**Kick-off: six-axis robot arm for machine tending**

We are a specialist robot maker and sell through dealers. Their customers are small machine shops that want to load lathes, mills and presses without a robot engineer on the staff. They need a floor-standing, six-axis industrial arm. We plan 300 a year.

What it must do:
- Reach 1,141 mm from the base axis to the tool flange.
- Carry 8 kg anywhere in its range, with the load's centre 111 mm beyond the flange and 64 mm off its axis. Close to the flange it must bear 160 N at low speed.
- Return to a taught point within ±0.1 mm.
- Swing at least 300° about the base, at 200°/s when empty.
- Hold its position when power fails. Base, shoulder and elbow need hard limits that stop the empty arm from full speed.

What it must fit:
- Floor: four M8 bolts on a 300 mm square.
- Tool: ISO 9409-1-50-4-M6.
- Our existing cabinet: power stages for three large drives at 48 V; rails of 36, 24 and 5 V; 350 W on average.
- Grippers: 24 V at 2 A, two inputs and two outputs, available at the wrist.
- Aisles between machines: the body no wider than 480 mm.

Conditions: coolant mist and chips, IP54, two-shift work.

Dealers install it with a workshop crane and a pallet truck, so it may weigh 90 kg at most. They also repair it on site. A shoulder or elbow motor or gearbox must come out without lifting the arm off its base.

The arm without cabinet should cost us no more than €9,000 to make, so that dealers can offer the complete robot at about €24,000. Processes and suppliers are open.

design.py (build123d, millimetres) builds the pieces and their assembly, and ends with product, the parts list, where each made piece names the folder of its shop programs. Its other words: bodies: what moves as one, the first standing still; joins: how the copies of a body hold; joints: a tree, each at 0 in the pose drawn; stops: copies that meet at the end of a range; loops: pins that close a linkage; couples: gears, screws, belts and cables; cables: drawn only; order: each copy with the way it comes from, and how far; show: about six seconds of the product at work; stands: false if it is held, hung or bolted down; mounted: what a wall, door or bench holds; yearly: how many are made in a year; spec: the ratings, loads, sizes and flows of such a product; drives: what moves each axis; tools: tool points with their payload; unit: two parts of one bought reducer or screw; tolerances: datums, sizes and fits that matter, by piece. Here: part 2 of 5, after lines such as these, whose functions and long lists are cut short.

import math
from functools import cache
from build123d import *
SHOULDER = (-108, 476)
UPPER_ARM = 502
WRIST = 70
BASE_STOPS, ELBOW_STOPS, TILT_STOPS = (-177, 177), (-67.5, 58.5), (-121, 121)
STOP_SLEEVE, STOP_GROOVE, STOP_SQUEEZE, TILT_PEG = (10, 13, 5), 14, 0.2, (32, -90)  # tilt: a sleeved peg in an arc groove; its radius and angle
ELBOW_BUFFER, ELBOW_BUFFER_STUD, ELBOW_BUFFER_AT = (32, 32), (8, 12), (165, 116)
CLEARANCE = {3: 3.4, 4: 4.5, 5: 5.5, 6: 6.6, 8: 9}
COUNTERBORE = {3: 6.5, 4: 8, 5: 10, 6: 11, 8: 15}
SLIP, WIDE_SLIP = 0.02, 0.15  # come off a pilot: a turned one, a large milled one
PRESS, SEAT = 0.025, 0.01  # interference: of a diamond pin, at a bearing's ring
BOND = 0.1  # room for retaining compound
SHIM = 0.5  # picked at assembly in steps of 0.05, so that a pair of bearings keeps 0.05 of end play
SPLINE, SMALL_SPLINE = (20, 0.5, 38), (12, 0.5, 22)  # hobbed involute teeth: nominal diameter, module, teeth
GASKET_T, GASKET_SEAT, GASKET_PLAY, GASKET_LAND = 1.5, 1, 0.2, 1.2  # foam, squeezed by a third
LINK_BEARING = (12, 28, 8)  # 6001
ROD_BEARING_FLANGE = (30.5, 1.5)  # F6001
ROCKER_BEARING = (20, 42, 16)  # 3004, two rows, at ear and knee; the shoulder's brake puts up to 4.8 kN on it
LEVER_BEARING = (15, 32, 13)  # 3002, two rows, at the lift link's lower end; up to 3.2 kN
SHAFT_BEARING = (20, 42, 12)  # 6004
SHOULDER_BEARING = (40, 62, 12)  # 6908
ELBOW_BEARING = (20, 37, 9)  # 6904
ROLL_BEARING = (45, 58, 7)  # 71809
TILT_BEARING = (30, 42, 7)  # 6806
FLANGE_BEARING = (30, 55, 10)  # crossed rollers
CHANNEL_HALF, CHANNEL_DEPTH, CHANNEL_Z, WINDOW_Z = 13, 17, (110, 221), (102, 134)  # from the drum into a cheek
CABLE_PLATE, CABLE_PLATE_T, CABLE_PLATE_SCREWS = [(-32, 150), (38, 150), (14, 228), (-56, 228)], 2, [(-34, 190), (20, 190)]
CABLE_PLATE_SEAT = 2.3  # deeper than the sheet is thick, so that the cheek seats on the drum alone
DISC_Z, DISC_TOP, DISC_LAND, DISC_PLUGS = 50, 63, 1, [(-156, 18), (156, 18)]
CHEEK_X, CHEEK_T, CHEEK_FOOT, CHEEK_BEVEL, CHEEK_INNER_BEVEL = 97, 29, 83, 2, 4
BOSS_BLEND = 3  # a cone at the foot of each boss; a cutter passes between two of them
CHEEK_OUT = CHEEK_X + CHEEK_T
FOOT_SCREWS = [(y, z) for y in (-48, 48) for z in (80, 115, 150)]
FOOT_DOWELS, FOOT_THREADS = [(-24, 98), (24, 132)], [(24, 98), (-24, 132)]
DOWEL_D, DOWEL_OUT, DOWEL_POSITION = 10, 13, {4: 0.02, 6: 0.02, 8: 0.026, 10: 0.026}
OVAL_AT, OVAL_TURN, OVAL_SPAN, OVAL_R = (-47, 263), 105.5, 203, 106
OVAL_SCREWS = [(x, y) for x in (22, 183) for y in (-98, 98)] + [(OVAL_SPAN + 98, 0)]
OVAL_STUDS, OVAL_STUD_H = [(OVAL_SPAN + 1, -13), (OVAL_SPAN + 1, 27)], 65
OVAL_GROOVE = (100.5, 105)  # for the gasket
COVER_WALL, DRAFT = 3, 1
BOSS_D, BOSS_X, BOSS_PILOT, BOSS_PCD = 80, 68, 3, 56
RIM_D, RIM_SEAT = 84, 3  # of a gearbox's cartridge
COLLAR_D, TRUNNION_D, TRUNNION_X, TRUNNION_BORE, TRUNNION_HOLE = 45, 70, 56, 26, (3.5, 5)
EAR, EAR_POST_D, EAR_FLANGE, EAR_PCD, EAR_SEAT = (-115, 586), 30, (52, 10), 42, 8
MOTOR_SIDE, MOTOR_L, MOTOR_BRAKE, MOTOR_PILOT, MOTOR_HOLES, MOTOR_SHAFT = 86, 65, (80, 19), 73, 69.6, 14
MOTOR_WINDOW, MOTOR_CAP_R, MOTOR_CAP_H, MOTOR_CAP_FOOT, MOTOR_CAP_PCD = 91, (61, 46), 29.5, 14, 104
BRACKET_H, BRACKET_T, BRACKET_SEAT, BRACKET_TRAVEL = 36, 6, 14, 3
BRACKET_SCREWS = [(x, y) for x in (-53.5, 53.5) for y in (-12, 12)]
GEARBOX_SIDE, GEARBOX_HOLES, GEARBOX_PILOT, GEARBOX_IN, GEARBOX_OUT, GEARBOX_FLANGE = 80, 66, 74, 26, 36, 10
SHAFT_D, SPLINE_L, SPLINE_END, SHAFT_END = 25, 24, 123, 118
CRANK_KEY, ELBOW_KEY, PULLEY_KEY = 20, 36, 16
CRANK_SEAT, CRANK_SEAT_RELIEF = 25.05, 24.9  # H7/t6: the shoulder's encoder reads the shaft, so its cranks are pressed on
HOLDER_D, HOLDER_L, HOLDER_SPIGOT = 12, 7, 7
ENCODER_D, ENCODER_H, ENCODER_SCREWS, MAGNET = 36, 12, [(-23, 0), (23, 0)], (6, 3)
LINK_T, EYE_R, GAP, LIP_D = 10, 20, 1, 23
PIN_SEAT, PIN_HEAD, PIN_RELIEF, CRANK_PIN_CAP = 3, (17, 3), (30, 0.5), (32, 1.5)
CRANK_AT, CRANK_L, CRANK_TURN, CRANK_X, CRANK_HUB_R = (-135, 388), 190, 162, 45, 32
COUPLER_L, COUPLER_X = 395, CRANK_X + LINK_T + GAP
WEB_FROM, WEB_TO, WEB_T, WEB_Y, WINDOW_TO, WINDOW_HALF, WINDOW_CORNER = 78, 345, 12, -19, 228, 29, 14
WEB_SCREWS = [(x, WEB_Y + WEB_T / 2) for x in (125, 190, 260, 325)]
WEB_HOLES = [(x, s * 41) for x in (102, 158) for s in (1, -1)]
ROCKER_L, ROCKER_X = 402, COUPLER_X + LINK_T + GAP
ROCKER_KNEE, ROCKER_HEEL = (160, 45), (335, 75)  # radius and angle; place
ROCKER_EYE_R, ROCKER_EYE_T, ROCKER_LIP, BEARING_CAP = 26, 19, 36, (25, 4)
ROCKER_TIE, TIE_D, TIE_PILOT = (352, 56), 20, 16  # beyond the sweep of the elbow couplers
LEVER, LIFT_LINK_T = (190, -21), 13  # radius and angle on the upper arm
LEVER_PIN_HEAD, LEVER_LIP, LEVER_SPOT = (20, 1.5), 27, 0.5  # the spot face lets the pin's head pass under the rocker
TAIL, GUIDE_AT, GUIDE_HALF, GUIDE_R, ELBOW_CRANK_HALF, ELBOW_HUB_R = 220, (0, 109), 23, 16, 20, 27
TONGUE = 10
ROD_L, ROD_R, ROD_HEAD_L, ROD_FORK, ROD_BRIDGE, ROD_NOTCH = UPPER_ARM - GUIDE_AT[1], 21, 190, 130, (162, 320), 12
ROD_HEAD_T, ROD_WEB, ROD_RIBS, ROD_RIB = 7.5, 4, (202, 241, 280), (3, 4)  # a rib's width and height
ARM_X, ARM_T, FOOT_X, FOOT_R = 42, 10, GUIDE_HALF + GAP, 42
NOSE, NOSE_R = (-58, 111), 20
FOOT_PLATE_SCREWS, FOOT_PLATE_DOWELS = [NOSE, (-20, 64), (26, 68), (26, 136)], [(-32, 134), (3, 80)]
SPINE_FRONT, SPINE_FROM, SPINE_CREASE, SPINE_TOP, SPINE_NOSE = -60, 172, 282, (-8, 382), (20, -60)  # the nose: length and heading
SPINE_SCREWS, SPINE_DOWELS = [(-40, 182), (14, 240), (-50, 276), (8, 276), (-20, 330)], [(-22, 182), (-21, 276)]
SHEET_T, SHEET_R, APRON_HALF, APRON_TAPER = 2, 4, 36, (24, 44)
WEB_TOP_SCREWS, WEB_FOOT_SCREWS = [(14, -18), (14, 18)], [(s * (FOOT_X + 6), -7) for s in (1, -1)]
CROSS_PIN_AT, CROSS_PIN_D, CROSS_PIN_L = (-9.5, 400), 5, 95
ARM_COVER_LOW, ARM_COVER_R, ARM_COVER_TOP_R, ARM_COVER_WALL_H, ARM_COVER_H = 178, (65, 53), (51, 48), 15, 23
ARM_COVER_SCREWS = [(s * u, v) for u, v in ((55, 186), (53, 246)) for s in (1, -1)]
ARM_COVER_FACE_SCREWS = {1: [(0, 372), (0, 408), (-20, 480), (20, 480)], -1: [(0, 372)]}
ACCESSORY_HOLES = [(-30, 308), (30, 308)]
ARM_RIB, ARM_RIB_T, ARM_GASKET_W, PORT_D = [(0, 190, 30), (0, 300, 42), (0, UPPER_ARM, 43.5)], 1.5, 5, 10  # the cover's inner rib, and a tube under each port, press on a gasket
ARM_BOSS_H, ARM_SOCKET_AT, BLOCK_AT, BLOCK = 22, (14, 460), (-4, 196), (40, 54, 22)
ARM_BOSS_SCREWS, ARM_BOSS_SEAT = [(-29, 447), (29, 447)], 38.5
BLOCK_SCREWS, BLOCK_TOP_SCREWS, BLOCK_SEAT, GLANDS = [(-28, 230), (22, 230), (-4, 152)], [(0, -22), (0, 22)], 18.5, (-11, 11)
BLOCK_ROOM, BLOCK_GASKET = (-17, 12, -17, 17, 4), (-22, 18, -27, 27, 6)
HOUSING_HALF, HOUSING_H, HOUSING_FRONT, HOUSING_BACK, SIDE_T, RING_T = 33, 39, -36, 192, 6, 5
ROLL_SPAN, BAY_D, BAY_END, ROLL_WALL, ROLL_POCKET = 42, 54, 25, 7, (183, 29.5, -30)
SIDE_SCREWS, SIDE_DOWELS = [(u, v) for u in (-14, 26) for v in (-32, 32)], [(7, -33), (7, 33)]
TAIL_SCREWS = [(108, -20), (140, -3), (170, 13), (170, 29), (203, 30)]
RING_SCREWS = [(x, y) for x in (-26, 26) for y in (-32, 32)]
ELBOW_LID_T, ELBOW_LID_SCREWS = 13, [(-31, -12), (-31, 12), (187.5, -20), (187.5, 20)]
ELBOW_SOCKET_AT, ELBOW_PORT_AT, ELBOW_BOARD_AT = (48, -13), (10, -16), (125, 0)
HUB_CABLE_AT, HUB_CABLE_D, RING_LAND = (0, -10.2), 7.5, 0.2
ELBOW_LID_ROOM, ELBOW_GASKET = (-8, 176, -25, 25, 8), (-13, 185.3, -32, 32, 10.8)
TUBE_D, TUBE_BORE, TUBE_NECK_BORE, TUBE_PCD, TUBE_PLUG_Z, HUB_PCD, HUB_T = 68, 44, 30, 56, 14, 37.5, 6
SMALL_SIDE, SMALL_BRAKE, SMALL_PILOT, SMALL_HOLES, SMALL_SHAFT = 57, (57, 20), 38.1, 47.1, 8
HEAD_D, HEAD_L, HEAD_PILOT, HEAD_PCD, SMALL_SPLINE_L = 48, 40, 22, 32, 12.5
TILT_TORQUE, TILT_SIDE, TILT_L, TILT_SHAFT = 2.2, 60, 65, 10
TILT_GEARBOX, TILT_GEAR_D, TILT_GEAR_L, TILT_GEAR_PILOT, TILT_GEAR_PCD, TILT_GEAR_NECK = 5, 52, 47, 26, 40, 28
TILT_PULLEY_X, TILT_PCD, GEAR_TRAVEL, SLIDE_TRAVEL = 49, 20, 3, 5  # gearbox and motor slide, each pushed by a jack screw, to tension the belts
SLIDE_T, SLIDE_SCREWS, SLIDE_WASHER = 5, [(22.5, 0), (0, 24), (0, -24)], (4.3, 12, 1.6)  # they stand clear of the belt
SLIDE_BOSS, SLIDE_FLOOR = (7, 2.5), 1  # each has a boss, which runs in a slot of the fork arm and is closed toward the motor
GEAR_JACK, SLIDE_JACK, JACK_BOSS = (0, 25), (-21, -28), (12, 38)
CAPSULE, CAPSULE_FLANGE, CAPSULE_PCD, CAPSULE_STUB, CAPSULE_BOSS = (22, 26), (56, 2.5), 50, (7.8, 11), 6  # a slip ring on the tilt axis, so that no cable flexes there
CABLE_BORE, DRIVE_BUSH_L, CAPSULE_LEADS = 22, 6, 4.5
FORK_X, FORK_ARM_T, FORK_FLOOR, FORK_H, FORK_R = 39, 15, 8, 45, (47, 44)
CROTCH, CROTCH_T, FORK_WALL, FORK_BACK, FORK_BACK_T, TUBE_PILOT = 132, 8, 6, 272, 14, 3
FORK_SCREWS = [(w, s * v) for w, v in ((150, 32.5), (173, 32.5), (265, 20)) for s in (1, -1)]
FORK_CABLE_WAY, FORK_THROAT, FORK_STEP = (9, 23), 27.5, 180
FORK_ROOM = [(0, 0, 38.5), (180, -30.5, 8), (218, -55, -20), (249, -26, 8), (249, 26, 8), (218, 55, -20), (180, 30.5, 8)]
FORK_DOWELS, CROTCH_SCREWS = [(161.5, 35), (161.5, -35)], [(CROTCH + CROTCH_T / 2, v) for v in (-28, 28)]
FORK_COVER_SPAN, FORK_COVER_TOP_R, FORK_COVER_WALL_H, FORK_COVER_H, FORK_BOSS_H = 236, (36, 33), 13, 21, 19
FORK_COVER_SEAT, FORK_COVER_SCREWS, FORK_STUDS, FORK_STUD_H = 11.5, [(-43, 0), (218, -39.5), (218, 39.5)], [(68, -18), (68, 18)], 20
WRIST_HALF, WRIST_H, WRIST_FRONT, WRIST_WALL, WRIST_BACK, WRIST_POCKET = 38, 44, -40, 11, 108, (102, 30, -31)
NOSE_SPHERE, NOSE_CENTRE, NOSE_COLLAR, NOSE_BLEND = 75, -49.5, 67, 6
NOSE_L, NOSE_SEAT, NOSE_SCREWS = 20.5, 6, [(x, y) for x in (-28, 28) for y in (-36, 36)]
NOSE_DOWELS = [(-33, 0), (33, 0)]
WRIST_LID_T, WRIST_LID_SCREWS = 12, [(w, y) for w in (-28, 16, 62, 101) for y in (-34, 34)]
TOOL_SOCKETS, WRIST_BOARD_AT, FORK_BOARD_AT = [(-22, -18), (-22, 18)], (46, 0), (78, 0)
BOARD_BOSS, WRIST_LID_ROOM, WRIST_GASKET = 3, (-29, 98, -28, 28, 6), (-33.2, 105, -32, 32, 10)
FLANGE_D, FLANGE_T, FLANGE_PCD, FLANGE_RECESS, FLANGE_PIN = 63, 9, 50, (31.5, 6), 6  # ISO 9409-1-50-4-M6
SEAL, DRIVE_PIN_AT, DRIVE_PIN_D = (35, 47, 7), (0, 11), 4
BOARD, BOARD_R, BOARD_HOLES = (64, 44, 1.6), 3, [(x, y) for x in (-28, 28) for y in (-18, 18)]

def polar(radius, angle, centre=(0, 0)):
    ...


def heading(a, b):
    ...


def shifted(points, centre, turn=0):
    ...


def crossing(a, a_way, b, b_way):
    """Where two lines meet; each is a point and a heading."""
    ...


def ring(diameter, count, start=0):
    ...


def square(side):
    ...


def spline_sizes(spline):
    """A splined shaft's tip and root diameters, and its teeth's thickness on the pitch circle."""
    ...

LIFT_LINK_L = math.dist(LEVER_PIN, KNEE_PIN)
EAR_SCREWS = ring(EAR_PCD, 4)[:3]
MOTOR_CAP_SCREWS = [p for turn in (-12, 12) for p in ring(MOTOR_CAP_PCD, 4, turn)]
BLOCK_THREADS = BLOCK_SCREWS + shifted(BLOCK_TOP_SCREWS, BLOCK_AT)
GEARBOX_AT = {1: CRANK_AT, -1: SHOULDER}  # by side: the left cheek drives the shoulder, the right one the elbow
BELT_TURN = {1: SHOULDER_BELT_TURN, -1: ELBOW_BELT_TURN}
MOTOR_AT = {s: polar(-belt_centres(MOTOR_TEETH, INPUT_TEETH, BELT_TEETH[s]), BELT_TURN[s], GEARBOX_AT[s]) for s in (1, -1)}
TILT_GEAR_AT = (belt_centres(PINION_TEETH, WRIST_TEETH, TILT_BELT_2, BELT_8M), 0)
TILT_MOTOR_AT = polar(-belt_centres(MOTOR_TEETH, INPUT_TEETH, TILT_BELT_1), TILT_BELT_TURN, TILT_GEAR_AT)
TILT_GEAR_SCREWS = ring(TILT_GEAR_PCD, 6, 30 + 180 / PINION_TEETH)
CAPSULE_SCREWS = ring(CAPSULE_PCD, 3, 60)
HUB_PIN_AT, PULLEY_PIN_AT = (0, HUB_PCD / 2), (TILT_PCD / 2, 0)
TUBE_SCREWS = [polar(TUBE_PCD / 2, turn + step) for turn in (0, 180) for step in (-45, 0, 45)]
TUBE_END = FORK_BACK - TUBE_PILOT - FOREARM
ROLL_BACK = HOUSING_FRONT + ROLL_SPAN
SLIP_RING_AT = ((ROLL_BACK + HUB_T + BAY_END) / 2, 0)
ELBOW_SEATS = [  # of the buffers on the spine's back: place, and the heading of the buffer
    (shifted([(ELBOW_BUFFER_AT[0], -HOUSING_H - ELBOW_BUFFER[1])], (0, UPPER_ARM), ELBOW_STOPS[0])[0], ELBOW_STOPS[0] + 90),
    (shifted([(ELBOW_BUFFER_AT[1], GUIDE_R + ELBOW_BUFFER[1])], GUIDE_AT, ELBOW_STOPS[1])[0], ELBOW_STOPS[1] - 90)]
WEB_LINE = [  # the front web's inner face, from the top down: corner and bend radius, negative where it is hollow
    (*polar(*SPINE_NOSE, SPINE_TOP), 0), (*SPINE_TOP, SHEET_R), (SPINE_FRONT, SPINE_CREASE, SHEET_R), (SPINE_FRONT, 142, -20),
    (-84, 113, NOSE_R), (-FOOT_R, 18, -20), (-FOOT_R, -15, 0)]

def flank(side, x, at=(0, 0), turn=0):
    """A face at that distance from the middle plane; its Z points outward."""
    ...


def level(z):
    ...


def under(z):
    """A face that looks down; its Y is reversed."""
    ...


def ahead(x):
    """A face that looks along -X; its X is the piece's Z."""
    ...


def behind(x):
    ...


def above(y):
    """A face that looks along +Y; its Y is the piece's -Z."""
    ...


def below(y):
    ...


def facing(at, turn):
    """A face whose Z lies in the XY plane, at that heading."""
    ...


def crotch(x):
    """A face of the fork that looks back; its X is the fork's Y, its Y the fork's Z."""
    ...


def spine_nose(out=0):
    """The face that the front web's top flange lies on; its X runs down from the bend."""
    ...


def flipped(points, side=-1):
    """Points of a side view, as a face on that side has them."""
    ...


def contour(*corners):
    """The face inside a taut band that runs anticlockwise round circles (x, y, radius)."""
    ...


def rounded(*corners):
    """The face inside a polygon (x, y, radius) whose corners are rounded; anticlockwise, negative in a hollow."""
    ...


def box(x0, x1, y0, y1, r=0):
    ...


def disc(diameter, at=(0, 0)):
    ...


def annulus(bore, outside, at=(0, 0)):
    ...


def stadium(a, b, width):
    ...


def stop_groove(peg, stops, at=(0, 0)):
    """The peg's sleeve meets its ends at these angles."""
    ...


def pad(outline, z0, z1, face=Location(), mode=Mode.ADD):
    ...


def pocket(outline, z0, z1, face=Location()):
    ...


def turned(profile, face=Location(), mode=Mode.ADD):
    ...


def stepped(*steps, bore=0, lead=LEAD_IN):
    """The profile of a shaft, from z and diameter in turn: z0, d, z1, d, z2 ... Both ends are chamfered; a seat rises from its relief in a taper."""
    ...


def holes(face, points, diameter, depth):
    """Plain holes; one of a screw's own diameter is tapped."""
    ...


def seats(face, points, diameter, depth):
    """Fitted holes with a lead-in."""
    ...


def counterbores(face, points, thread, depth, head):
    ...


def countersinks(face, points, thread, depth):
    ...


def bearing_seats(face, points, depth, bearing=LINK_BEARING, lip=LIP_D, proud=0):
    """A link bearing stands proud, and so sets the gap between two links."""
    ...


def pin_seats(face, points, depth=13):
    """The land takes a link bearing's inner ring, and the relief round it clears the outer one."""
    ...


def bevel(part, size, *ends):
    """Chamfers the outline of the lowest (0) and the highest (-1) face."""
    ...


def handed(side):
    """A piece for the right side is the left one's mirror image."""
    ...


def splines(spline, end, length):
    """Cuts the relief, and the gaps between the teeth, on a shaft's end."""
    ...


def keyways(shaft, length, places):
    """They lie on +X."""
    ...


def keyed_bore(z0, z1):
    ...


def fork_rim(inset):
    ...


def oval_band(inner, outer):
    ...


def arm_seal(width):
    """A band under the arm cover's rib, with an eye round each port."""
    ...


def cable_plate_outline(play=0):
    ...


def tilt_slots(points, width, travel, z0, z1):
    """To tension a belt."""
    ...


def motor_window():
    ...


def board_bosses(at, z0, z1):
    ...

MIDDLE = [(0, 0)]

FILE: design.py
# ---- Cheeks and main drives
def make_cheek(side):
    top = polar(OVAL_SPAN, OVAL_TURN, OVAL_AT)
    outer, inner, blend = level(CHEEK_T), under(0), under(-1 - BOSS_BLEND)
    motor = Pos(*MOTOR_AT[side]) * Rot(0, 0, BELT_TURN[side])
    free_end = GEARBOX_AT[-side]
    with BuildPart() as cheek:
        pad(contour((5 - CHEEK_FOOT, DISC_TOP + 5, 5), (CHEEK_FOOT - 5, DISC_TOP + 5, 5), (CHEEK_FOOT - 30, 190, 30), (*top, OVAL_R + CHEEK_BEVEL), (*EAR, 32), (-192, 592, -42),
                    (*top, OVAL_R + CHEEK_BEVEL), (*OVAL_AT, OVAL_R + CHEEK_BEVEL), (-CHEEK_FOOT - 35, 137, -35)), 0, CHEEK_T)
        bevel(cheek, CHEEK_BEVEL, -1)
        bevel(cheek, CHEEK_INNER_BEVEL, 0)
        for at in (SHOULDER, CRANK_AT) if side > 0 else (SHOULDER,):
            foot = BOSS_D / 2 + 0.8 + BOSS_BLEND
            turned([(0, 0), (foot, 0), (foot, 1), (foot - BOSS_BLEND, 1 + BOSS_BLEND), (0, 1 + BOSS_BLEND)], Pos(*at) * inner)
        pocket(contour(*shifted([(-62, -34, 16), (-20, -70, 14), (152, -72, 14), (152, -36, 14)], OVAL_AT, OVAL_TURN)), 6, CHEEK_T)  # lightens
        pocket(Pos(*OVAL_AT) * Rot(0, 0, OVAL_TURN) * oval_band(*OVAL_GROOVE), CHEEK_T - GASKET_SEAT, CHEEK_T)
        pocket(box(-CHANNEL_HALF, CHANNEL_HALF, *CHANNEL_Z, 6), 0, CHANNEL_DEPTH)
        pocket(cable_plate_outline(0.2), 0, CABLE_PLATE_SEAT)
        holes(under(CABLE_PLATE_SEAT), flipped(CABLE_PLATE_SCREWS), 3, 7)
        pocket(motor_window(), 0, CHEEK_T, motor)
        holes(motor * outer, BRACKET_SCREWS, 5, 14)
        holes(motor * inner, MOTOR_CAP_SCREWS, 4, 12)
        holes(outer, [GEARBOX_AT[side]], RIM_D + 0.4, RIM_SEAT)
        seats(blend, flipped([GEARBOX_AT[side]]), BOSS_D, 1 + BOSS_BLEND + CHEEK_T - RIM_SEAT)
        holes(outer, shifted(square(GEARBOX_HOLES), GEARBOX_AT[side], OVAL_TURN), 6, 14)
        holes(outer, [free_end], 34, CHEEK_T)
        holes(outer, shifted(ENCODER_SCREWS, free_end, OVAL_TURN - 90), 3, 8)
        if side > 0:
            seats(blend, flipped([SHOULDER]), BOSS_D, 1 + BOSS_BLEND + BOSS_PILOT)
            holes(inner, flipped(shifted(ring(BOSS_PCD, 6, 30), SHOULDER, OVAL_TURN)), 5, BOSS_PILOT + 15)
            holes(outer, shifted(OVAL_STUDS, OVAL_AT, OVAL_TURN), 4, 9)
        else:
            seats(inner, flipped([CRANK_AT]), SHAFT_BEARING[1] - SEAT, SHAFT_BEARING[2])
        counterbores(outer, shifted(EAR_SCREWS, EAR), 5, CHEEK_T, EAR_SEAT)
        seats(inner, flipped([EAR]), *EAR_FLANGE)
        holes(outer, shifted(OVAL_SCREWS, OVAL_AT, OVAL_TURN), 4, 11)
        counterbores(outer, FOOT_SCREWS, 8, CHEEK_T, 9)
        seats(inner, flipped(FOOT_DOWELS), DOWEL_D, CHEEK_T)
        holes(outer, FOOT_THREADS, 8, CHEEK_T)  # to jack the cheek off its dowels
        handed(side)
    return cheek.part


def make_left_cheek():
    return make_cheek(1)


def make_right_cheek():
    return make_cheek(-1)


def make_cable_plate():
    """Closes a cheek's cable channel."""
    with BuildPart() as plate:
        pad(cable_plate_outline(), 0, CABLE_PLATE_T)
        holes(level(CABLE_PLATE_T), CABLE_PLATE_SCREWS, CLEARANCE[3], CABLE_PLATE_T)
    return plate.part


def make_motor_bracket():
    top, half = BRACKET_H + BRACKET_T, MOTOR_SIDE / 2 - 8
    with BuildPart() as bracket:
        pad(contour((56, -18, 6), (56, 18, 6), (half, half, 8), (-half, half, 8), (-56, 18, 6), (-56, -18, 6), (-half, -half, 8), (half, -half, 8)), 0, top)
        pocket(box(-MOTOR_WINDOW / 2, MOTOR_WINDOW / 2, -MOTOR_SIDE, MOTOR_SIDE), 0, BRACKET_H)
        seats(under(BRACKET_H), MIDDLE, MOTOR_PILOT + 0.1, BRACKET_T)
        holes(level(top), square(MOTOR_HOLES), CLEARANCE[5], BRACKET_T)
        for p in BRACKET_SCREWS:  # slots, to tension the belt
            for width, floor in ((CLEARANCE[5], 0), (COUNTERBORE[5], BRACKET_SEAT)):
                pocket(stadium(*(polar(s * BRACKET_TRAVEL / 2, 0, p) for s in (1, -1)), width), floor, top)
    return bracket.part


def make_motor_cap():
    """Covers a main motor's brake and encoder."""
    foot, head = MOTOR_CAP_R
    with BuildPart() as cap:
        turned([(0, 0), (foot, 0), (foot, MOTOR_CAP_FOOT - 4), (foot - 4, MOTOR_CAP_FOOT), (head, MOTOR_CAP_FOOT), (head, MOTOR_CAP_H - 2), (head - 2, MOTOR_CAP_H), (0, MOTOR_CAP_H)])
        pocket(motor_window(), 0, 1.5)
        holes(under(0), MIDDLE, MOTOR_BRAKE[0] + BRACKET_TRAVEL + 2, MOTOR_CAP_H - 2)
        counterbores(level(MOTOR_CAP_FOOT), MOTOR_CAP_SCREWS, 4, MOTOR_CAP_FOOT, 4)
    return cap.part


def make_bearing_boss():
    length = CHEEK_X + BOSS_PILOT - BOSS_X
    with BuildPart() as boss:
        turned(stepped(0, BOSS_D - SLIP, length, bore=36, lead=1))
        seats(level(length), MIDDLE, SHAFT_BEARING[1] - SEAT, SHAFT_BEARING[2] + BOSS_PILOT)
        holes(level(length), ring(BOSS_PCD, 6, 30), CLEARANCE[5], length)
    return boss.part


def make_gearbox_cartridge():
    """Lines up a gearbox with its shaft's bearing, so that the gearbox comes off from outside. Z runs inward from the cheek's outer face."""
    length = CHEEK_OUT - BOSS_X
    with BuildPart() as cartridge:
        turned(stepped(0.2, RIM_D, RIM_SEAT, BOSS_D - 2 * SLIP, length, bore=36))
        seats(under(0.2), MIDDLE, GEARBOX_PILOT, GEARBOX_IN + 0.5)
        seats(level(length), MIDDLE, SHAFT_BEARING[1] - SEAT, SHAFT_BEARING[2] + BOSS_PILOT)
        holes(level(length), ring(BOSS_PCD, 6, 30), 5, 17)
    return cartridge.part


def make_trunnion():
    flange, collar = BOSS_X - TRUNNION_X, BOSS_X - ARM_X
    with BuildPart() as trunnion:
        turned(stepped(-BOSS_PILOT, SHAFT_BEARING[1] - SEAT - SLIP, 0, TRUNNION_D, flange, COLLAR_D, collar - SHIM, SHOULDER_BEARING[0] - SLIP, collar + SHOULDER_BEARING[2], bore=TRUNNION_BORE))
        holes(under(-BOSS_PILOT), MIDDLE, 34, 2)  # clears the inner ring
        counterbores(level(flange), ring(BOSS_PCD, 6, 30), 5, flange, 5)
        for turn in range(0, 360, 60):  # for a pin spanner, to line up the screws
            holes(Rot(0, 0, turn) * level(flange / 2) * behind(TRUNNION_D / 2), MIDDLE, *TRUNNION_HOLE)
    return trunnion.part


def make_ear_post():
    length, (diameter, thick) = CHEEK_X - ROCKER_X - ROCKER_EYE_T, EAR_FLANGE
    end = length + ROCKER_BEARING[2] - 0.3
    with BuildPart() as post:
        turned(stepped(-thick, diameter - 2 * SLIP, 0, EAR_POST_D, length - 1, BEARING_CAP[0], length, ROCKER_BEARING[0] - SLIP, end))
        holes(level(end), MIDDLE, 6, 24)
        holes(level(end), MIDDLE, CLEARANCE[6], 9)
        holes(level(0), EAR_SCREWS, 5, thick)
    return post.part


def make_crank_shaft(right, left, steps, keys, key_length):
    """Its spline, at +Z, goes into the gearbox; the other end carries the encoder's magnet. steps: its diameters between the journals."""
    journal, seat, relief = SHAFT_BEARING[0] - SLIP, SHAFT_BEARING[2] + 1, spline_sizes(SPLINE)[0]
    with BuildPart() as shaft:
        turned(stepped(-SHAFT_END, relief, -right - seat, journal, left + seat, relief, SPLINE_END))
        turned(stepped(SHIM - right, *steps, left - SHIM))
        splines(SPLINE, SPLINE_END, SPLINE_L)
        keyways(SHAFT_D, key_length, keys)
        holes(under(-SHAFT_END), MIDDLE, HOLDER_SPIGOT, HOLDER_L)
    return shaft.part


def make_magnet_holder():
    """Keeps the magnet's field out of the steel shaft."""
    with BuildPart() as holder:
        turned(stepped(1 - HOLDER_L, HOLDER_SPIGOT - BOND / 2, 0, HOLDER_D, HOLDER_L, lead=0.3))
        holes(level(HOLDER_L), MIDDLE, MAGNET[0] + BOND, MAGNET[1])
    return holder.part


def make_shoulder_crank_shaft():
    return make_crank_shaft(CHEEK_X, BOSS_X + BOSS_PILOT, (CRANK_SEAT_RELIEF, -COUPLER_X, CRANK_SEAT, COUPLER_X, CRANK_SEAT_RELIEF), (-CRANK_X, CRANK_X), CRANK_KEY)


def make_elbow_crank_shaft():
    return make_crank_shaft(BOSS_X + BOSS_PILOT, BOSS_X + BOSS_PILOT, (SHAFT_D - SLIP,), (0,), ELBOW_KEY)


# ---- Shoulder linkage
def make_link_pin():
    bore, _, width = LINK_BEARING
    top = width + PIN_HEAD[1]
    with BuildPart() as pin:
        turned(stepped(0.3 - PIN_SEAT, bore - SLIP, width, PIN_HEAD[0], top, lead=0.4))
        countersinks(level(top), MIDDLE, 5, top + PIN_SEAT)
    return pin.part


def make_crank_pin():
    """Its broad head caps the bearing."""
    bore, _, width = LINK_BEARING
    top = width + PIN_HEAD[1] + 0.3
    with BuildPart() as pin:
        turned(stepped(0.3 - PIN_SEAT, bore - SLIP, width, PIN_HEAD[0], top - CRANK_PIN_CAP[1], CRANK_PIN_CAP[0], top, lead=0.4))
        countersinks(level(top), MIDDLE, 5, top + PIN_SEAT)
    return pin.part


def make_lever_pin():
    (bore, _, width), (head, thick) = LEVER_BEARING, LEVER_PIN_HEAD
    with BuildPart() as pin:
        turned(stepped(0.3 - PIN_SEAT, bore - SLIP, width, head, width + thick, lead=0.4))
        countersinks(level(width + thick), MIDDLE, 6, width + thick + PIN_SEAT)
    return pin.part


def make_bearing_cap():
    """Clamps a rocker bearing's inner ring on its journal."""
    diameter, thick = BEARING_CAP
    with BuildPart() as cap:
        turned(stepped(0, diameter, thick, lead=0.4))
        countersinks(level(thick), MIDDLE, 6, thick)
    return cap.part


def make_crank(side):
    with BuildPart() as crank:
        pad(contour((0, 0, CRANK_HUB_R), (84, -48, 24), (CRANK_L, 0, 18), (88, 14, -20)), 0, LINK_T)
        bevel(crank, 1, -1)
        pad(disc(2 * CRANK_HUB_R), -LINK_T, 0)
        keyed_bore(-LINK_T, LINK_T)
        seats(under(-LINK_T), MIDDLE, SHAFT_D, LINK_T)  # this mouth goes first onto the shaft
        pin_seats(level(LINK_T), [(CRANK_L, 0)], LINK_T)
        holes(ahead(-CRANK_HUB_R), MIDDLE, 8, CRANK_HUB_R - 10)
        handed(side)
    return crank.part


def make_left_crank():
    return make_crank(1)


def make_right_crank():
    return make_crank(-1)


def make_coupler_side(side):
    with BuildPart() as bar:
        pad(contour((0, 0, EYE_R), (COUPLER_L, 0, EYE_R)), 0, LINK_T)
        bevel(bar, 1, -1)
        bearing_seats(under(0), MIDDLE, LINK_T)
        holes(level(LINK_T), MIDDLE, CRANK_PIN_CAP[0] + 1, CRANK_PIN_CAP[1])
        pin_seats(level(LINK_T), [(COUPLER_L, 0)], LINK_T)
        countersinks(level(LINK_T), WEB_SCREWS, 4, LINK_T)
        handed(side)
    return bar.part


def make_left_coupler_side():
    return make_coupler_side(1)


def make_right_coupler_side():
    return make_coupler_side(-1)


def make_coupler_web():
    half = COUPLER_X
    with BuildPart() as web:
        pad(rounded((WEB_FROM, -half, 0), (WEB_TO, -half, 0), (WEB_TO, half, 0), (WEB_FROM, half, 0), (WEB_FROM, WINDOW_HALF, 8),
                    (WINDOW_TO - WINDOW_CORNER, WINDOW_HALF, -8), (WINDOW_TO, WINDOW_HALF - WINDOW_CORNER, -8), (WINDOW_TO, WINDOW_CORNER - WINDOW_HALF, -8),
                    (WINDOW_TO - WINDOW_CORNER, -WINDOW_HALF, -8), (WEB_FROM, -WINDOW_HALF, 8)), 0, WEB_T)
        pocket(box(WINDOW_TO + 8, WEB_TO - 8, 18 - half, half - 18, 10), 4, WEB_T)  # lightens
        holes(level(WEB_T), WEB_HOLES, 6, WEB_T)
        for face in (above(half) * Pos(0, -WEB_T / 2), below(-half) * Pos(0, WEB_T / 2)):
            holes(face, [(x, 0) for x, _ in WEB_SCREWS], 4, 13)
    return web.part

def make_rocker(side):
    knee = polar(*ROCKER_KNEE)
    with BuildPart() as rocker:
        pad(contour((0, 0, ROCKER_EYE_R), (150, 20, -42), (304, 8, -36), (ROCKER_L, 0, EYE_R), (*ROCKER_HEEL, 22), (*knee, ROCKER_EYE_R)), 0, LINK_T)
        bevel(rocker, 1, 0)
        for eye in ((0, 0), knee):
            pad(disc(2 * ROCKER_EYE_R, eye), LINK_T, ROCKER_EYE_T)
        bearing_seats(level(ROCKER_EYE_T), MIDDLE, ROCKER_EYE_T, ROCKER_BEARING, ROCKER_LIP)
        bearing_seats(under(0), flipped([knee]), ROCKER_EYE_T, ROCKER_BEARING, ROCKER_LIP, GAP)
        bearing_seats(under(0), [(ROCKER_L, 0)], LINK_T)
        countersinks(level(LINK_T), [ROCKER_TIE], 8, LINK_T)
        seats(under(0), flipped([ROCKER_TIE]), TIE_PILOT, 3)
        handed(side)
    return rocker.part


def make_left_rocker():
    return make_rocker(1)


def make_right_rocker():
    return make_rocker(-1)


def make_rocker_tie():
    half = ROCKER_X + 2.8
    with BuildPart() as tie:
        turned(stepped(-half, TIE_PILOT - SLIP, -ROCKER_X, TIE_D, ROCKER_X, TIE_PILOT - SLIP, half))
        for side in (1, -1):
            holes(flank(side, half), MIDDLE, 8, 18)
    return tie.part


def make_lift_link():
    """Its journal goes into the rocker's knee."""
    knee, end = Pos(LIFT_LINK_L, 0), LIFT_LINK_T + ROCKER_BEARING[2] - 0.3
    with BuildPart() as link:
        pad(contour((0, 0, EYE_R + 2), (LIFT_LINK_L, 0, EYE_R - 2)), 0, LIFT_LINK_T)
        bevel(link, 1, 0)
        bearing_seats(under(0), MIDDLE, LIFT_LINK_T, LEVER_BEARING, LEVER_LIP, GAP + LEVER_SPOT)
        pocket(annulus(BEARING_CAP[0], ROCKER_BEARING[1] + 4), -PIN_RELIEF[1], 0, knee * level(LIFT_LINK_T))
        turned(stepped(LIFT_LINK_T - 1, ROCKER_BEARING[0] - SLIP, end), knee)
        holes(knee * level(end), MIDDLE, 6, 24)
        holes(knee * level(end), MIDDLE, CLEARANCE[6], 9)
    return link.part


# ---- Elbow linkage
def tongue(half, length):
    """Thins a lever's end, where the elbow couplers lie on both sides."""
    for side in (1, -1):
        pocket(box(TAIL - length, TAIL + 30, -40, 40), TONGUE, half, flank(side, 0))


def make_elbow_crank():
    half = ELBOW_CRANK_HALF
    with BuildPart() as crank:
        pad(contour((0, 0, ELBOW_HUB_R), (70, -57, -40), (TAIL, 0, GUIDE_R), (70, 57, -40)), -half, half)
        keyed_bore(-half, half)
        tongue(half, 128)
        for side in (1, -1):
            pin_seats(flank(side, TONGUE), [(TAIL, 0)], TONGUE)
        holes(ahead(-ELBOW_HUB_R), MIDDLE, 8, ELBOW_HUB_R - 10)
    return crank.part


def make_elbow_coupler():
    """The crank pin's head keeps it on its bearings."""
    with BuildPart() as coupler:
        pad(contour((0, 0, EYE_R - 1), (GUIDE_AT[1], 0, EYE_R - 1)), 0, LINK_T)
        bearing_seats(under(0), [(0, 0), (GUIDE_AT[1], 0)], LINK_T)
        holes(level(LINK_T), MIDDLE, CRANK_PIN_CAP[0] + 1, CRANK_PIN_CAP[1])
    return coupler.part


def make_guide_rocker():
    with BuildPart() as guide:
        pad(contour((0, 0, GUIDE_R), (TAIL / 2, -207.5, -200), (TAIL, 0, GUIDE_R)), -GUIDE_HALF, GUIDE_HALF)  # its waist clears the crank's hub
        tongue(GUIDE_HALF, 80)
        seats(level(TONGUE), [(TAIL, 0)], LINK_BEARING[0], 2 * TONGUE)
        for side in (1, -1):
            pocket(annulus(PIN_HEAD[0], PIN_RELIEF[0], (TAIL, 0)), -PIN_RELIEF[1], 0, flank(side, TONGUE))
            pin_seats(flank(side, GUIDE_HALF), MIDDLE)
    return guide.part


def make_rod_axle():
    half = GUIDE_HALF + LINK_BEARING[2] - 0.3
    with BuildPart() as axle:
        turned(stepped(-half, LINK_BEARING[0] - SLIP, half))
        for side in (1, -1):
            holes(flank(side, half), MIDDLE, 8, 16)
    return axle.part


def make_rear_rod():
    """A channel that is open to the front, where elbow housing and guide rocker fold into it."""
    bar, head, front = FOOT_X + LINK_T, HOUSING_HALF + GAP, below(-ROD_R)
    start, end = ROD_BRIDGE
    window = lambda eye, tip, root: rounded((eye, -FOOT_X, 0), (root, -FOOT_X, 8), (tip, 0, 8), (root, FOOT_X, 8), (eye, FOOT_X, 0))
    with BuildPart() as rod:
        pad(contour((0, 0, ROD_R), (ROD_HEAD_L, 0, ROD_R)), -head - ROD_HEAD_T, head + ROD_HEAD_T)
        bevel(rod, 4, 0, -1)
        pad(contour((ROD_HEAD_L, 0, ROD_R), (ROD_L, 0, ROD_R)), -bar, bar)
        pocket(box(-2 * ROD_R, ROD_FORK, -head, head, 8), -2 * ROD_R, 0, front)
        pocket(window(0, start, start - ROD_NOTCH), -2 * ROD_R, 0, front)
        pocket(window(0, ROD_L + ROD_R - end, ROD_L + ROD_R - end - ROD_NOTCH), -2 * ROD_R, 0, front * Pos(ROD_L + ROD_R, 0) * Rot(0, 0, 180))
        pocket(box(0, ROD_L, -FOOT_X, FOOT_X), ROD_WEB + ROD_RIB[1] - 2 * ROD_R, 0, front)
        for x0, x1 in zip((0, *ROD_RIBS), (*ROD_RIBS, ROD_L)):
            pocket(box(x0 + ROD_RIB[0] / 2, x1 - ROD_RIB[0] / 2, -FOOT_X, FOOT_X, 8), ROD_WEB - 2 * ROD_R, 0, front)
        for side in (1, -1):
            for inner, thick, eye in ((head, ROD_HEAD_T, MIDDLE), (FOOT_X, LINK_T, [(ROD_L, 0)])):
                seat = LINK_BEARING[2] - GAP - ROD_BEARING_FLANGE[1]
                holes(flank(side, inner + thick), eye, ROD_BEARING_FLANGE[0] + 0.5, thick - seat)
                seats(flank(side, inner + seat), eye, LINK_BEARING[1] - SEAT, seat)
    return rod.part


# ---- Upper arm
def make_arm_side(side):
    lever, outer, inner = polar(*LEVER), level(ARM_T), under(0)
    low, high = (r - COVER_WALL - 1 for r in ARM_COVER_R)
    with BuildPart() as plate:
        pad(contour((*lever, EYE_R + 2), (low + 61, 102, -60), (0, UPPER_ARM, high), (-low - 21, 152, -20), (*NOSE, NOSE_R), (-20, 64, 16), (0, 0, -34)), 0, ARM_T)
        bevel(plate, 1, -1)
        bearing_seats(inner, [(0, -UPPER_ARM)], ARM_T, ELBOW_BEARING, 32)
        holes(outer, [lever], LEVER_BEARING[1] + 2, LEVER_SPOT)
        pocket(annulus(LEVER_PIN_HEAD[0], LEVER_BEARING[1] + 2, lever), -LEVER_SPOT - PIN_RELIEF[1], 0, outer)
        holes(outer, [lever], 6, ARM_T)
        seats(level(ARM_T - LEVER_SPOT), [lever], LEVER_BEARING[0], PIN_SEAT)
        countersinks(outer, FOOT_PLATE_SCREWS + SPINE_SCREWS, 6, ARM_T)
        seats(inner, flipped(FOOT_PLATE_DOWELS + SPINE_DOWELS), 8, ARM_T)
        seats(inner, flipped([CROSS_PIN_AT]), CROSS_PIN_D, CROSS_PIN_L / 2 - ARM_X + 0.2)
        holes(outer, ACCESSORY_HOLES, 6, ARM_T)
        pocket(arm_seal(ARM_GASKET_W + 2 * GASKET_PLAY), ARM_T - GASKET_SEAT, ARM_T)
        holes(outer, ARM_COVER_SCREWS, 3, ARM_T)
        holes(outer, ARM_COVER_FACE_SCREWS[side], 3, ARM_T - 2)
        if side < 0:
            holes(outer, shifted(ENCODER_SCREWS, (0, UPPER_ARM)) + ARM_BOSS_SCREWS, 3, ARM_T - 2)
            holes(outer, BLOCK_THREADS, 3, ARM_T)
        handed(side)
    return plate.part


def make_left_arm_side():
    return make_arm_side(1)


def make_right_arm_side():
    return make_arm_side(-1)


def make_foot_plate(side):
    thick = ARM_X - FOOT_X
    with BuildPart() as plate:
        pad(rounded((-FOOT_R, -FOOT_R, 22), (FOOT_R, -FOOT_R, FOOT_R - 2), (FOOT_R, 151, 14), (-52, 151, 3), *WEB_LINE[4:6]), 0, thick)
        holes(level(thick), MIDDLE, 56, thick)
        seats(level(thick), MIDDLE, SHOULDER_BEARING[1] + 2 * SLIP, SHOULDER_BEARING[2])  # bonded
        bearing_seats(under(0), flipped([GUIDE_AT]), thick)
        holes(level(thick), FOOT_PLATE_SCREWS, 6, thick)
        seats(level(thick), FOOT_PLATE_DOWELS, 8, 11)
        holes(ahead(-FOOT_R), [(6, -7)], 3, 8)
        handed(side)
    return plate.part


def make_left_foot_plate():
    return make_foot_plate(1)


def make_right_foot_plate():
    return make_foot_plate(-1)


def make_arm_spine():
    """Its back is a roof, with a buffer on each slope."""
    front, ((upper, upper_way), (lower, lower_way)) = SPINE_FRONT, ELBOW_SEATS
    foot, ridge = crossing(lower, lower_way + 90, (front, SPINE_FROM), 0), crossing(lower, lower_way + 90, upper, upper_way + 90)
    with BuildPart() as spine:
        pad(rounded((front, SPINE_FROM, 2), (*foot, 4), (*ridge, 1), (*polar(28, upper_way + 90, upper), -11), (*polar(*SPINE_NOSE, SPINE_TOP), 1), (*SPINE_TOP, SHEET_R), (front, SPINE_CREASE, SHEET_R)), -ARM_X, ARM_X)
        pocket(rounded((front + 5, 192, 11), (-19, 192, 11), (2, 226, 11), (2, 266, 11), (front + 5, 266, 11)), -ARM_X, ARM_X)
        for side in (1, -1):
            holes(flank(side, ARM_X), flipped(SPINE_SCREWS, side), 6, 14)
            seats(flank(side, ARM_X), flipped(SPINE_DOWELS, side), 8, 11)
        for seat in ELBOW_SEATS:
            holes(facing(*seat), MIDDLE, ELBOW_BUFFER_STUD[0], ELBOW_BUFFER_STUD[1] + 2)
        holes(spine_nose(), WEB_TOP_SCREWS, 3, 6)
    return spine.part


def make_front_web():
    inside = [Vector(u, v) for u, v, _ in WEB_LINE]
    normals = [(b - a).normalized().rotate(Axis.Z, -90) for a, b in zip(inside, inside[1:])]
    mitres = [normals[0], *((a + b) / (1 + a.dot(b)) for a, b in zip(normals, normals[1:])), normals[-1]]
    outside = [(*tuple(p + m * SHEET_T)[:2], r + SHEET_T if r else 0) for p, m, (_, _, r) in zip(inside, mitres, WEB_LINE)]
    with BuildPart() as web:
        pad(rounded(*outside, *((u, v, -r) for u, v, r in WEB_LINE[::-1])), 0.3 - ARM_X, ARM_X - 0.3)
        slope = Pos(*WEB_LINE[4][:2]) * Rot(0, 0, heading(WEB_LINE[4], WEB_LINE[5]))
        for s in (1, -1):  # the apron is narrower
            pocket(rounded(*[(APRON_TAPER[0], s * ARM_X, 0), (APRON_TAPER[1], s * APRON_HALF, 0), (160, s * APRON_HALF, 0), (160, s * ARM_X, 0)][::s]), -30, 30, slope * above(0))
        holes(spine_nose(SHEET_T), WEB_TOP_SCREWS, CLEARANCE[3], SHEET_T)
        holes(ahead(-FOOT_R - SHEET_T), WEB_FOOT_SCREWS, CLEARANCE[3], SHEET_T)
    return web.part


def make_cable_block():
    """Lies on the right arm cover, whose Y is reversed."""
    length, width, height = BLOCK
    screws = flipped(shifted(BLOCK_SCREWS, (-BLOCK_AT[0], -BLOCK_AT[1])))
    with BuildPart() as block:
        pad(contour((-30, -41, 6), (32, -41, 6), (0, 20, 36)), 0, 2.5)
        pad(box(-length / 2, length / 2, -width / 2, width / 2, 4), 0, height)
        bevel(block, 2, -1)
        pocket(box(*BLOCK_ROOM), 0, height - 3)
        pocket(box(*BLOCK_GASKET), 0, GASKET_SEAT)
        holes(behind(length / 2), [(-height / 2 - 1, y) for y in GLANDS], 12, 12)  # M12 x 1.5
        counterbores(level(height), BLOCK_TOP_SCREWS, 3, height, height - BLOCK_SEAT)
        holes(level(2.5), screws, CLEARANCE[3], 2.5)
    return block.part


# ---- Elbow housing and tube
def make_elbow_housing():
    front, top, (back, half, floor) = HOUSING_FRONT, HOUSING_H, ROLL_POCKET
    with BuildPart() as housing:
        pad(contour((front, -top, 0), (HOUSING_BACK - 8, 8 - top, 8), (TAIL, 0, EYE_R), (TAIL - 20, top - 18, 18), (front, top, 0)), -HOUSING_HALF, HOUSING_HALF)
        holes(ahead(front), MIDDLE, BAY_D, BAY_END - front)
        seats(ahead(front), MIDDLE, ROLL_BEARING[1], ROLL_SPAN)
        pocket(box(BAY_END + ROLL_WALL, back, -half, half, 8.5), floor - top, 0, above(top))
        holes(ahead(BAY_END), MIDDLE, HEAD_PILOT + 0.1, ROLL_WALL)
        countersinks(ahead(BAY_END), ring(HEAD_PCD, 4, 45), 4, ROLL_WALL)
        holes(ahead(front), RING_SCREWS, 4, 10)
        pocket(stadium((SLIP_RING_AT[0] - 1, 0), (BAY_END + 2 * ROLL_WALL, 0), 14), -14, 0, above(top))  # to the slip ring's socket
        holes(level(HOUSING_HALF), [SLIP_RING_AT], 6, 7)
        holes(above(top), ELBOW_LID_SCREWS, 3, 8)
        for side in (1, -1):
            face = flank(side, HOUSING_HALF)
            holes(face, SIDE_SCREWS, 5, 13)
            seats(face, SIDE_DOWELS, 6, 9)
            holes(face, flipped(TAIL_SCREWS, side), 3, 7)
            pin_seats(face, [(TAIL, 0)])
    return housing.part


def make_elbow_side(side):
    shoulder = ARM_X - HOUSING_HALF
    with BuildPart() as plate:
        pad(rounded((HOUSING_FRONT, -HOUSING_H, 2), (92, -HOUSING_H, 6), (TAIL + 2, 34, 3), (TAIL - 12, HOUSING_H, 10), (HOUSING_FRONT, HOUSING_H, 2)), 0, SIDE_T)
        turned(stepped(1, 25, shoulder - SHIM, ELBOW_BEARING[0] + SEAT, shoulder + ELBOW_BEARING[2]))
        countersinks(level(SIDE_T), SIDE_SCREWS, 5, SIDE_T)
        seats(under(0), SIDE_DOWELS, 6, SIDE_T)
        countersinks(level(SIDE_T), TAIL_SCREWS, 3, SIDE_T)
        if side < 0:
            holes(level(shoulder + ELBOW_BEARING[2]), MIDDLE, MAGNET[0] + BOND, MAGNET[1])
        handed(side)
    return plate.part


def make_left_elbow_side():
    return make_elbow_side(1)


def make_right_elbow_side():
    return make_elbow_side(-1)


def make_elbow_lid():
    thick, half, front = ELBOW_LID_T, HOUSING_HALF, HOUSING_FRONT - 3
    with BuildPart() as lid:
        pad(rounded((front, -half, 18), (HOUSING_BACK, -half, 8), (HOUSING_BACK, half, 8), (front, half, 18)), 0, thick)
        bevel(lid, 5, -1)
        pocket(box(*ELBOW_LID_ROOM), 0, thick - 5)
        pocket(box(*ELBOW_GASKET), 0, GASKET_SEAT)
        board_bosses(ELBOW_BOARD_AT, thick - 8, thick - 5)
        holes(under(thick - 8), shifted(BOARD_HOLES, ELBOW_BOARD_AT), 3, 6)
        holes(level(thick), ELBOW_LID_SCREWS, CLEARANCE[3], thick)
        for x, y in ELBOW_LID_SCREWS:
            pocket(stadium((x, y), (x + math.copysign(20, x), y), COUNTERBORE[3]), 6, thick)
        holes(level(thick), [ELBOW_SOCKET_AT], 12, 5)  # M12 x 1
        holes(level(thick), [ELBOW_PORT_AT], 8, 5)  # M8 x 1
    return lid.part


def make_bearing_ring():
    with BuildPart() as plate:
        pad(box(-HOUSING_HALF, HOUSING_HALF, -HOUSING_H, HOUSING_H, 3), RING_LAND, RING_T)
        pad(disc(ROLL_BEARING[1] - 0.4), 0, RING_LAND)  # clamps the outer rings
        holes(level(RING_T), MIDDLE, 52, RING_T)
        countersinks(level(RING_T), RING_SCREWS, 4, RING_T)
    return plate.part


def make_spacer(bore, outside):
    """The two are ground together to one length, so that the paired bearings keep their preload."""
    with BuildPart() as spacer:
        turned(stepped(0, outside, ROLL_SPAN - 2 * ROLL_BEARING[2], bore=bore))
    return spacer.part


def make_outer_spacer():
    return make_spacer(53, ROLL_BEARING[1] - 0.1)


def make_inner_spacer():
    return make_spacer(ROLL_BEARING[0] + 0.1, 50)


def make_forearm_tube():
    """Z runs forward from the housing's face."""
    end, width = HOUSING_FRONT - TUBE_END, ROLL_BEARING[2]
    journal, back = ROLL_BEARING[0] - SEAT, 0.3 - ROLL_SPAN
    with BuildPart() as tube:
        turned(stepped(back, journal, 0, 50, RING_T + 1, TUBE_D - SLIP, end, bore=TUBE_NECK_BORE))
        holes(level(end), MIDDLE, TUBE_BORE, end - 3 * width)
        holes(level(end), TUBE_SCREWS, 6, 16)
        for turn in range(0, 360, 60):
            holes(Rot(0, 0, turn) * level(TUBE_PLUG_Z) * behind(TUBE_D / 2), MIDDLE, 6, 10)
        holes(under(back), ring(HUB_PCD, 4, 45), 4, 11)
        seats(under(back), flipped([HUB_PIN_AT]), DRIVE_PIN_D, 6.5)
    return tube.part


def make_roll_hub():
    end = BAY_END + ROLL_WALL + 14 - ROLL_BACK
    with BuildPart() as hub:
        turned(stepped(-3, TUBE_NECK_BORE - 4 * SLIP, 0, 50, HUB_T, spline_sizes(SMALL_SPLINE)[0], end))
        splines(SMALL_SPLINE, end, SMALL_SPLINE_L)
        seats(level(HUB_T), [HUB_PIN_AT], DRIVE_PIN_D, HUB_T)
        countersinks(level(HUB_T), ring(HUB_PCD, 4, 45), 4, HUB_T)
        holes(under(-3), flipped([HUB_CABLE_AT]), HUB_CABLE_D, HUB_T + 3)
    return hub.part


# ---- Fork
def make_fork_body():
    front, inner, wall = CROTCH + CROTCH_T, FORK_H - FORK_WALL, FORK_BACK - FORK_BACK_T
    inside = [(front, FORK_THROAT, 2), (FORK_STEP, FORK_THROAT, 2.5), (FORK_STEP, inner, -8.5), (wall, inner, -8.5)]
    with BuildPart() as body:
        pad(rounded((front, -FORK_H, 0), (FORK_BACK - 24, -FORK_H, 20), (FORK_BACK, 9 - FORK_H, 1), (FORK_BACK, FORK_H - 9, 1), (FORK_BACK - 24, FORK_H, 20), (front, FORK_H, 0), *inside, *((w, -v, r) for w, v, r in inside[::-1])), -FORK_X, FORK_X)
        seats(behind(FORK_BACK), MIDDLE, TUBE_D, TUBE_PILOT)
        holes(behind(FORK_BACK), MIDDLE, 36, FORK_BACK_T)
        pocket(stadium((0, 0), (0, 26), 12), -FORK_BACK_T - 2, 0, behind(FORK_BACK))  # the cable rises over the motor
        holes(behind(FORK_BACK), TUBE_SCREWS, CLEARANCE[6], FORK_BACK_T)
        holes(ahead(wall), TUBE_SCREWS, COUNTERBORE[6], 6)
        for side in (1, -1):
            holes(flank(side, FORK_X), FORK_SCREWS, 5, 11)
            seats(flank(side, FORK_X), flipped(FORK_DOWELS, side), 6, 9)
    return body.part


def make_fork_end_plate():
    """Carries the two jack screws; that of the motor sits at the end of a post, which passes the gearbox."""
    with BuildPart() as plate:
        pad(box(CROTCH, CROTCH + CROTCH_T, -FORK_H, FORK_H), -FORK_X, FORK_X)
        for side in (1, -1):
            holes(flank(side, FORK_X), CROTCH_SCREWS, 4, 11)
        pad(disc(JACK_BOSS[0], SLIDE_JACK), 0, JACK_BOSS[1], crotch(CROTCH + CROTCH_T))
        holes(crotch(CROTCH + CROTCH_T + JACK_BOSS[1]), [GEAR_JACK, SLIDE_JACK], 6, CROTCH_T + JACK_BOSS[1])
        holes(ahead(CROTCH), [SLIDE_JACK[::-1]], CLEARANCE[6], CROTCH_T + JACK_BOSS[1] - 14)
    return plate.part


def make_motor_slide():
    """The tilt motor's own screws lie under the belt; this plate carries it, and is clamped beside the belt. The motor's face is Z = 0."""
    top = SLIDE_T + SLIDE_BOSS[1]
    with BuildPart() as slide:
        pad(frame_outline(TILT_SIDE, 4.5), 0, SLIDE_T)
        for p in SLIDE_SCREWS:
            pad(disc(SLIDE_BOSS[0], p), SLIDE_T, top)
        seats(under(0), MIDDLE, SMALL_PILOT + 0.1, 2)
        holes(level(SLIDE_T), MIDDLE, TILT_SHAFT + 4, SLIDE_T)
        countersinks(level(SLIDE_T), square(SMALL_HOLES), 4, SLIDE_T)
        holes(level(top), SLIDE_SCREWS, 4, top - SLIDE_FLOOR)
    return slide.part


def make_fork_arm(side):
    floor, outer = level(FORK_FLOOR), level(FORK_ARM_T)
    mounts, half = shifted(TILT_GEAR_SCREWS, TILT_GEAR_AT), TILT_SIDE / 2 + 0.2
    with BuildPart() as arm:
        pad(contour((0, 0, FORK_R[0]), (FORK_COVER_SPAN, 0, FORK_H)), 0, FORK_ARM_T)
        bevel(arm, 1, 0)
        pocket(contour(*FORK_ROOM), FORK_FLOOR, FORK_ARM_T)
        pocket(fork_rim(GASKET_LAND), FORK_ARM_T - GASKET_SEAT, FORK_ARM_T)
        bearing_seats(under(0), MIDDLE, FORK_FLOOR, TILT_BEARING, 38)
        countersinks(floor, FORK_SCREWS[:4], 5, FORK_FLOOR)
        counterbores(outer, FORK_SCREWS[4:], 5, FORK_ARM_T, 7)
        countersinks(floor, CROTCH_SCREWS, 4, FORK_FLOOR)
        seats(under(0), flipped(FORK_DOWELS), 6, 5)
        holes(outer, FORK_COVER_SCREWS, 3, 11)
        if side > 0:
            tilt_slots(mounts, CLEARANCE[4], GEAR_TRAVEL, 0, FORK_FLOOR)
            tilt_slots(mounts, COUNTERBORE[4], GEAR_TRAVEL, FORK_FLOOR - 4, FORK_FLOOR)
            tilt_slots([TILT_GEAR_AT], TILT_GEAR_PILOT + 0.2, GEAR_TRAVEL, 0, 3.3)
            tilt_slots([TILT_GEAR_AT], MOTOR_SHAFT + 3, GEAR_TRAVEL, 0, FORK_FLOOR)
            tilt_slots([TILT_MOTOR_AT], SMALL_BRAKE[0] + 1, SLIDE_TRAVEL, 0, FORK_FLOOR)
            holes(floor, FORK_STUDS, 3, FORK_FLOOR)
        else:
            tilt_slots([TILT_GEAR_AT], TILT_GEAR_NECK + 0.2, GEAR_TRAVEL, 0, FORK_FLOOR)
            pocket(box(-half - SLIDE_TRAVEL / 2, half + SLIDE_TRAVEL / 2, -half, half, 4), 0, SLIDE_T, Pos(*TILT_MOTOR_AT))  # guides the motor's slide
            tilt_slots(shifted(SLIDE_SCREWS, TILT_MOTOR_AT), SLIDE_BOSS[0] + 0.5, SLIDE_TRAVEL, 0, FORK_FLOOR)
            tilt_slots([TILT_MOTOR_AT], TILT_SHAFT + 4, SLIDE_TRAVEL, 0, FORK_FLOOR)
            for p in CAPSULE_SCREWS:
                pad(disc(7, p), FORK_FLOOR, FORK_FLOOR + CAPSULE_BOSS)
            holes(level(FORK_FLOOR + CAPSULE_BOSS), CAPSULE_SCREWS, 3, 7)
            pocket(stop_groove(TILT_PEG, TILT_STOPS), 0, STOP_SLEEVE[2])
            pocket(box(112, 162, *FORK_CABLE_WAY, 4), FORK_FLOOR - 5.5, FORK_FLOOR)  # the cables pass under the pulley
            pocket(box(CROTCH + CROTCH_T, 162, *FORK_CABLE_WAY, 4), 0, FORK_FLOOR)
            board_bosses(FORK_BOARD_AT, FORK_FLOOR, FORK_FLOOR + BOARD_BOSS)
            holes(level(FORK_FLOOR + BOARD_BOSS), shifted(BOARD_HOLES, FORK_BOARD_AT), 3, 7)
        handed(side)
    return arm.part


def make_left_fork_arm():
    return make_fork_arm(1)


def make_right_fork_arm():
    return make_fork_arm(-1)

# ---- Wrist
def make_wrist_body():
    front, top, (back, half, floor) = WRIST_FRONT, WRIST_H, WRIST_POCKET
    journal, end = TILT_BEARING[0] + SEAT, TILT_PULLEY_X - 1
    with BuildPart() as body:
        pad(rounded((front, -top, 0), (WRIST_BACK, -top, 12), (WRIST_BACK, top, 0), (front, top, 0)), -WRIST_HALF, WRIST_HALF)
        turned(stepped(-end, journal, SHIM - FORK_X, TILT_BEARING[0] + 4, FORK_X - SHIM, journal, end))
        pad(disc(STOP_SLEEVE[0], polar(*TILT_PEG)), -WRIST_HALF - STOP_SLEEVE[2] - 0.5, -WRIST_HALF)
        pocket(box(front + WRIST_WALL, back, -half, half, 8.5), floor - top, 0, above(top))
        holes(ahead(front), MIDDLE, 46, 3.5)
        holes(ahead(front), MIDDLE, HEAD_PILOT + 0.1, WRIST_WALL)
        countersinks(ahead(front + 3.5), ring(HEAD_PCD, 4, 45), 4, WRIST_WALL - 3.5)
        holes(ahead(front), NOSE_SCREWS, 4, 12.5)
        seats(ahead(front), NOSE_DOWELS, 4, 6.5)
        holes(level(end), ring(TILT_PCD, 4, 45), 4, 13)
        seats(level(end), [PULLEY_PIN_AT], DRIVE_PIN_D, 7.5)
        holes(under(-end), MIDDLE, CABLE_BORE, end - half)
        holes(above(top), WRIST_LID_SCREWS, 3, 8)
    return body.part


def make_wrist_nose():
    """It stays clear of the wrist body, so that its screws clamp the bearing's split outer ring."""
    reach = NOSE_COLLAR / 2 + NOSE_BLEND
    blend = (reach, NOSE_CENTRE + math.sqrt((NOSE_SPHERE + NOSE_BLEND) ** 2 - reach**2))
    start = polar(NOSE_SPHERE, heading((0, NOSE_CENTRE), blend), (0, NOSE_CENTRE))
    with BuildPart() as nose:
        with BuildSketch(Plane.XZ):
            with BuildLine():
                Polyline((NOSE_COLLAR / 2, blend[1]), (0, blend[1]), (0, NOSE_CENTRE), (NOSE_SPHERE, NOSE_CENTRE))
                RadiusArc((NOSE_SPHERE, NOSE_CENTRE), start, -NOSE_SPHERE)
                RadiusArc(start, (NOSE_COLLAR / 2, blend[1]), NOSE_BLEND)
            make_face()
        revolve(axis=Axis.Z)
        pad(box(-WRIST_HALF, WRIST_HALF, -WRIST_H, WRIST_H, 8), RING_LAND, NOSE_L, mode=Mode.INTERSECT)
        holes(level(NOSE_L), MIDDLE, SEAL[1], NOSE_L)
        seats(under(RING_LAND), MIDDLE, FLANGE_BEARING[1], FLANGE_BEARING[2] - RING_LAND)
        seats(under(RING_LAND), NOSE_DOWELS, 4, 6.5)
        counterbores(level(NOSE_L), NOSE_SCREWS, 4, NOSE_L, NOSE_L - NOSE_SEAT)
    return nose.part


def make_wrist_lid():
    thick, half, front = WRIST_LID_T, WRIST_HALF, WRIST_FRONT - 12
    with BuildPart() as lid:
        pad(rounded((front, -half, 26), (WRIST_BACK, -half, 8), (WRIST_BACK, half, 8), (front, half, 26)), 0, thick)
        bevel(lid, 5, -1)
        pocket(box(*WRIST_LID_ROOM), 0, thick - 5)
        pocket(box(*WRIST_GASKET), 0, GASKET_SEAT)
        board_bosses(WRIST_BOARD_AT, thick - 8, thick - 5)
        holes(under(thick - 8), shifted(BOARD_HOLES, WRIST_BOARD_AT), 3, 6)
        holes(level(thick), WRIST_LID_SCREWS, CLEARANCE[3], thick)
        for w, y in WRIST_LID_SCREWS:
            pocket(contour((w, y, COUNTERBORE[3] / 2), (w, 2 * y, COUNTERBORE[3] / 2)), 6, thick)
        holes(level(thick), TOOL_SOCKETS, 8, 5)  # M8 x 1
    return lid.part


def make_tool_flange():
    """Z runs forward from the wrist body's face."""
    face, bore, width = WRIST + WRIST_FRONT, FLANGE_BEARING[0], FLANGE_BEARING[2]
    with BuildPart() as flange:
        turned(stepped(0.2, bore, width, SEAL[0], face - FLANGE_T, FLANGE_D, face))
        seats(level(face), MIDDLE, *FLANGE_RECESS)
        seats(under(0.2), MIDDLE, 14, 7.5)
        seats(under(0.2), flipped([DRIVE_PIN_AT]), DRIVE_PIN_D, 8)
        countersinks(level(face - FLANGE_RECESS[1]), MIDDLE, 6, face)
        holes(level(face), ring(FLANGE_PCD, 4, 45) + [polar(FLANGE_PCD / 2, 270)], 6, FLANGE_T)
        seats(level(face), [polar(FLANGE_PCD / 2, 90)], FLANGE_PIN, FLANGE_T)
    return flange.part
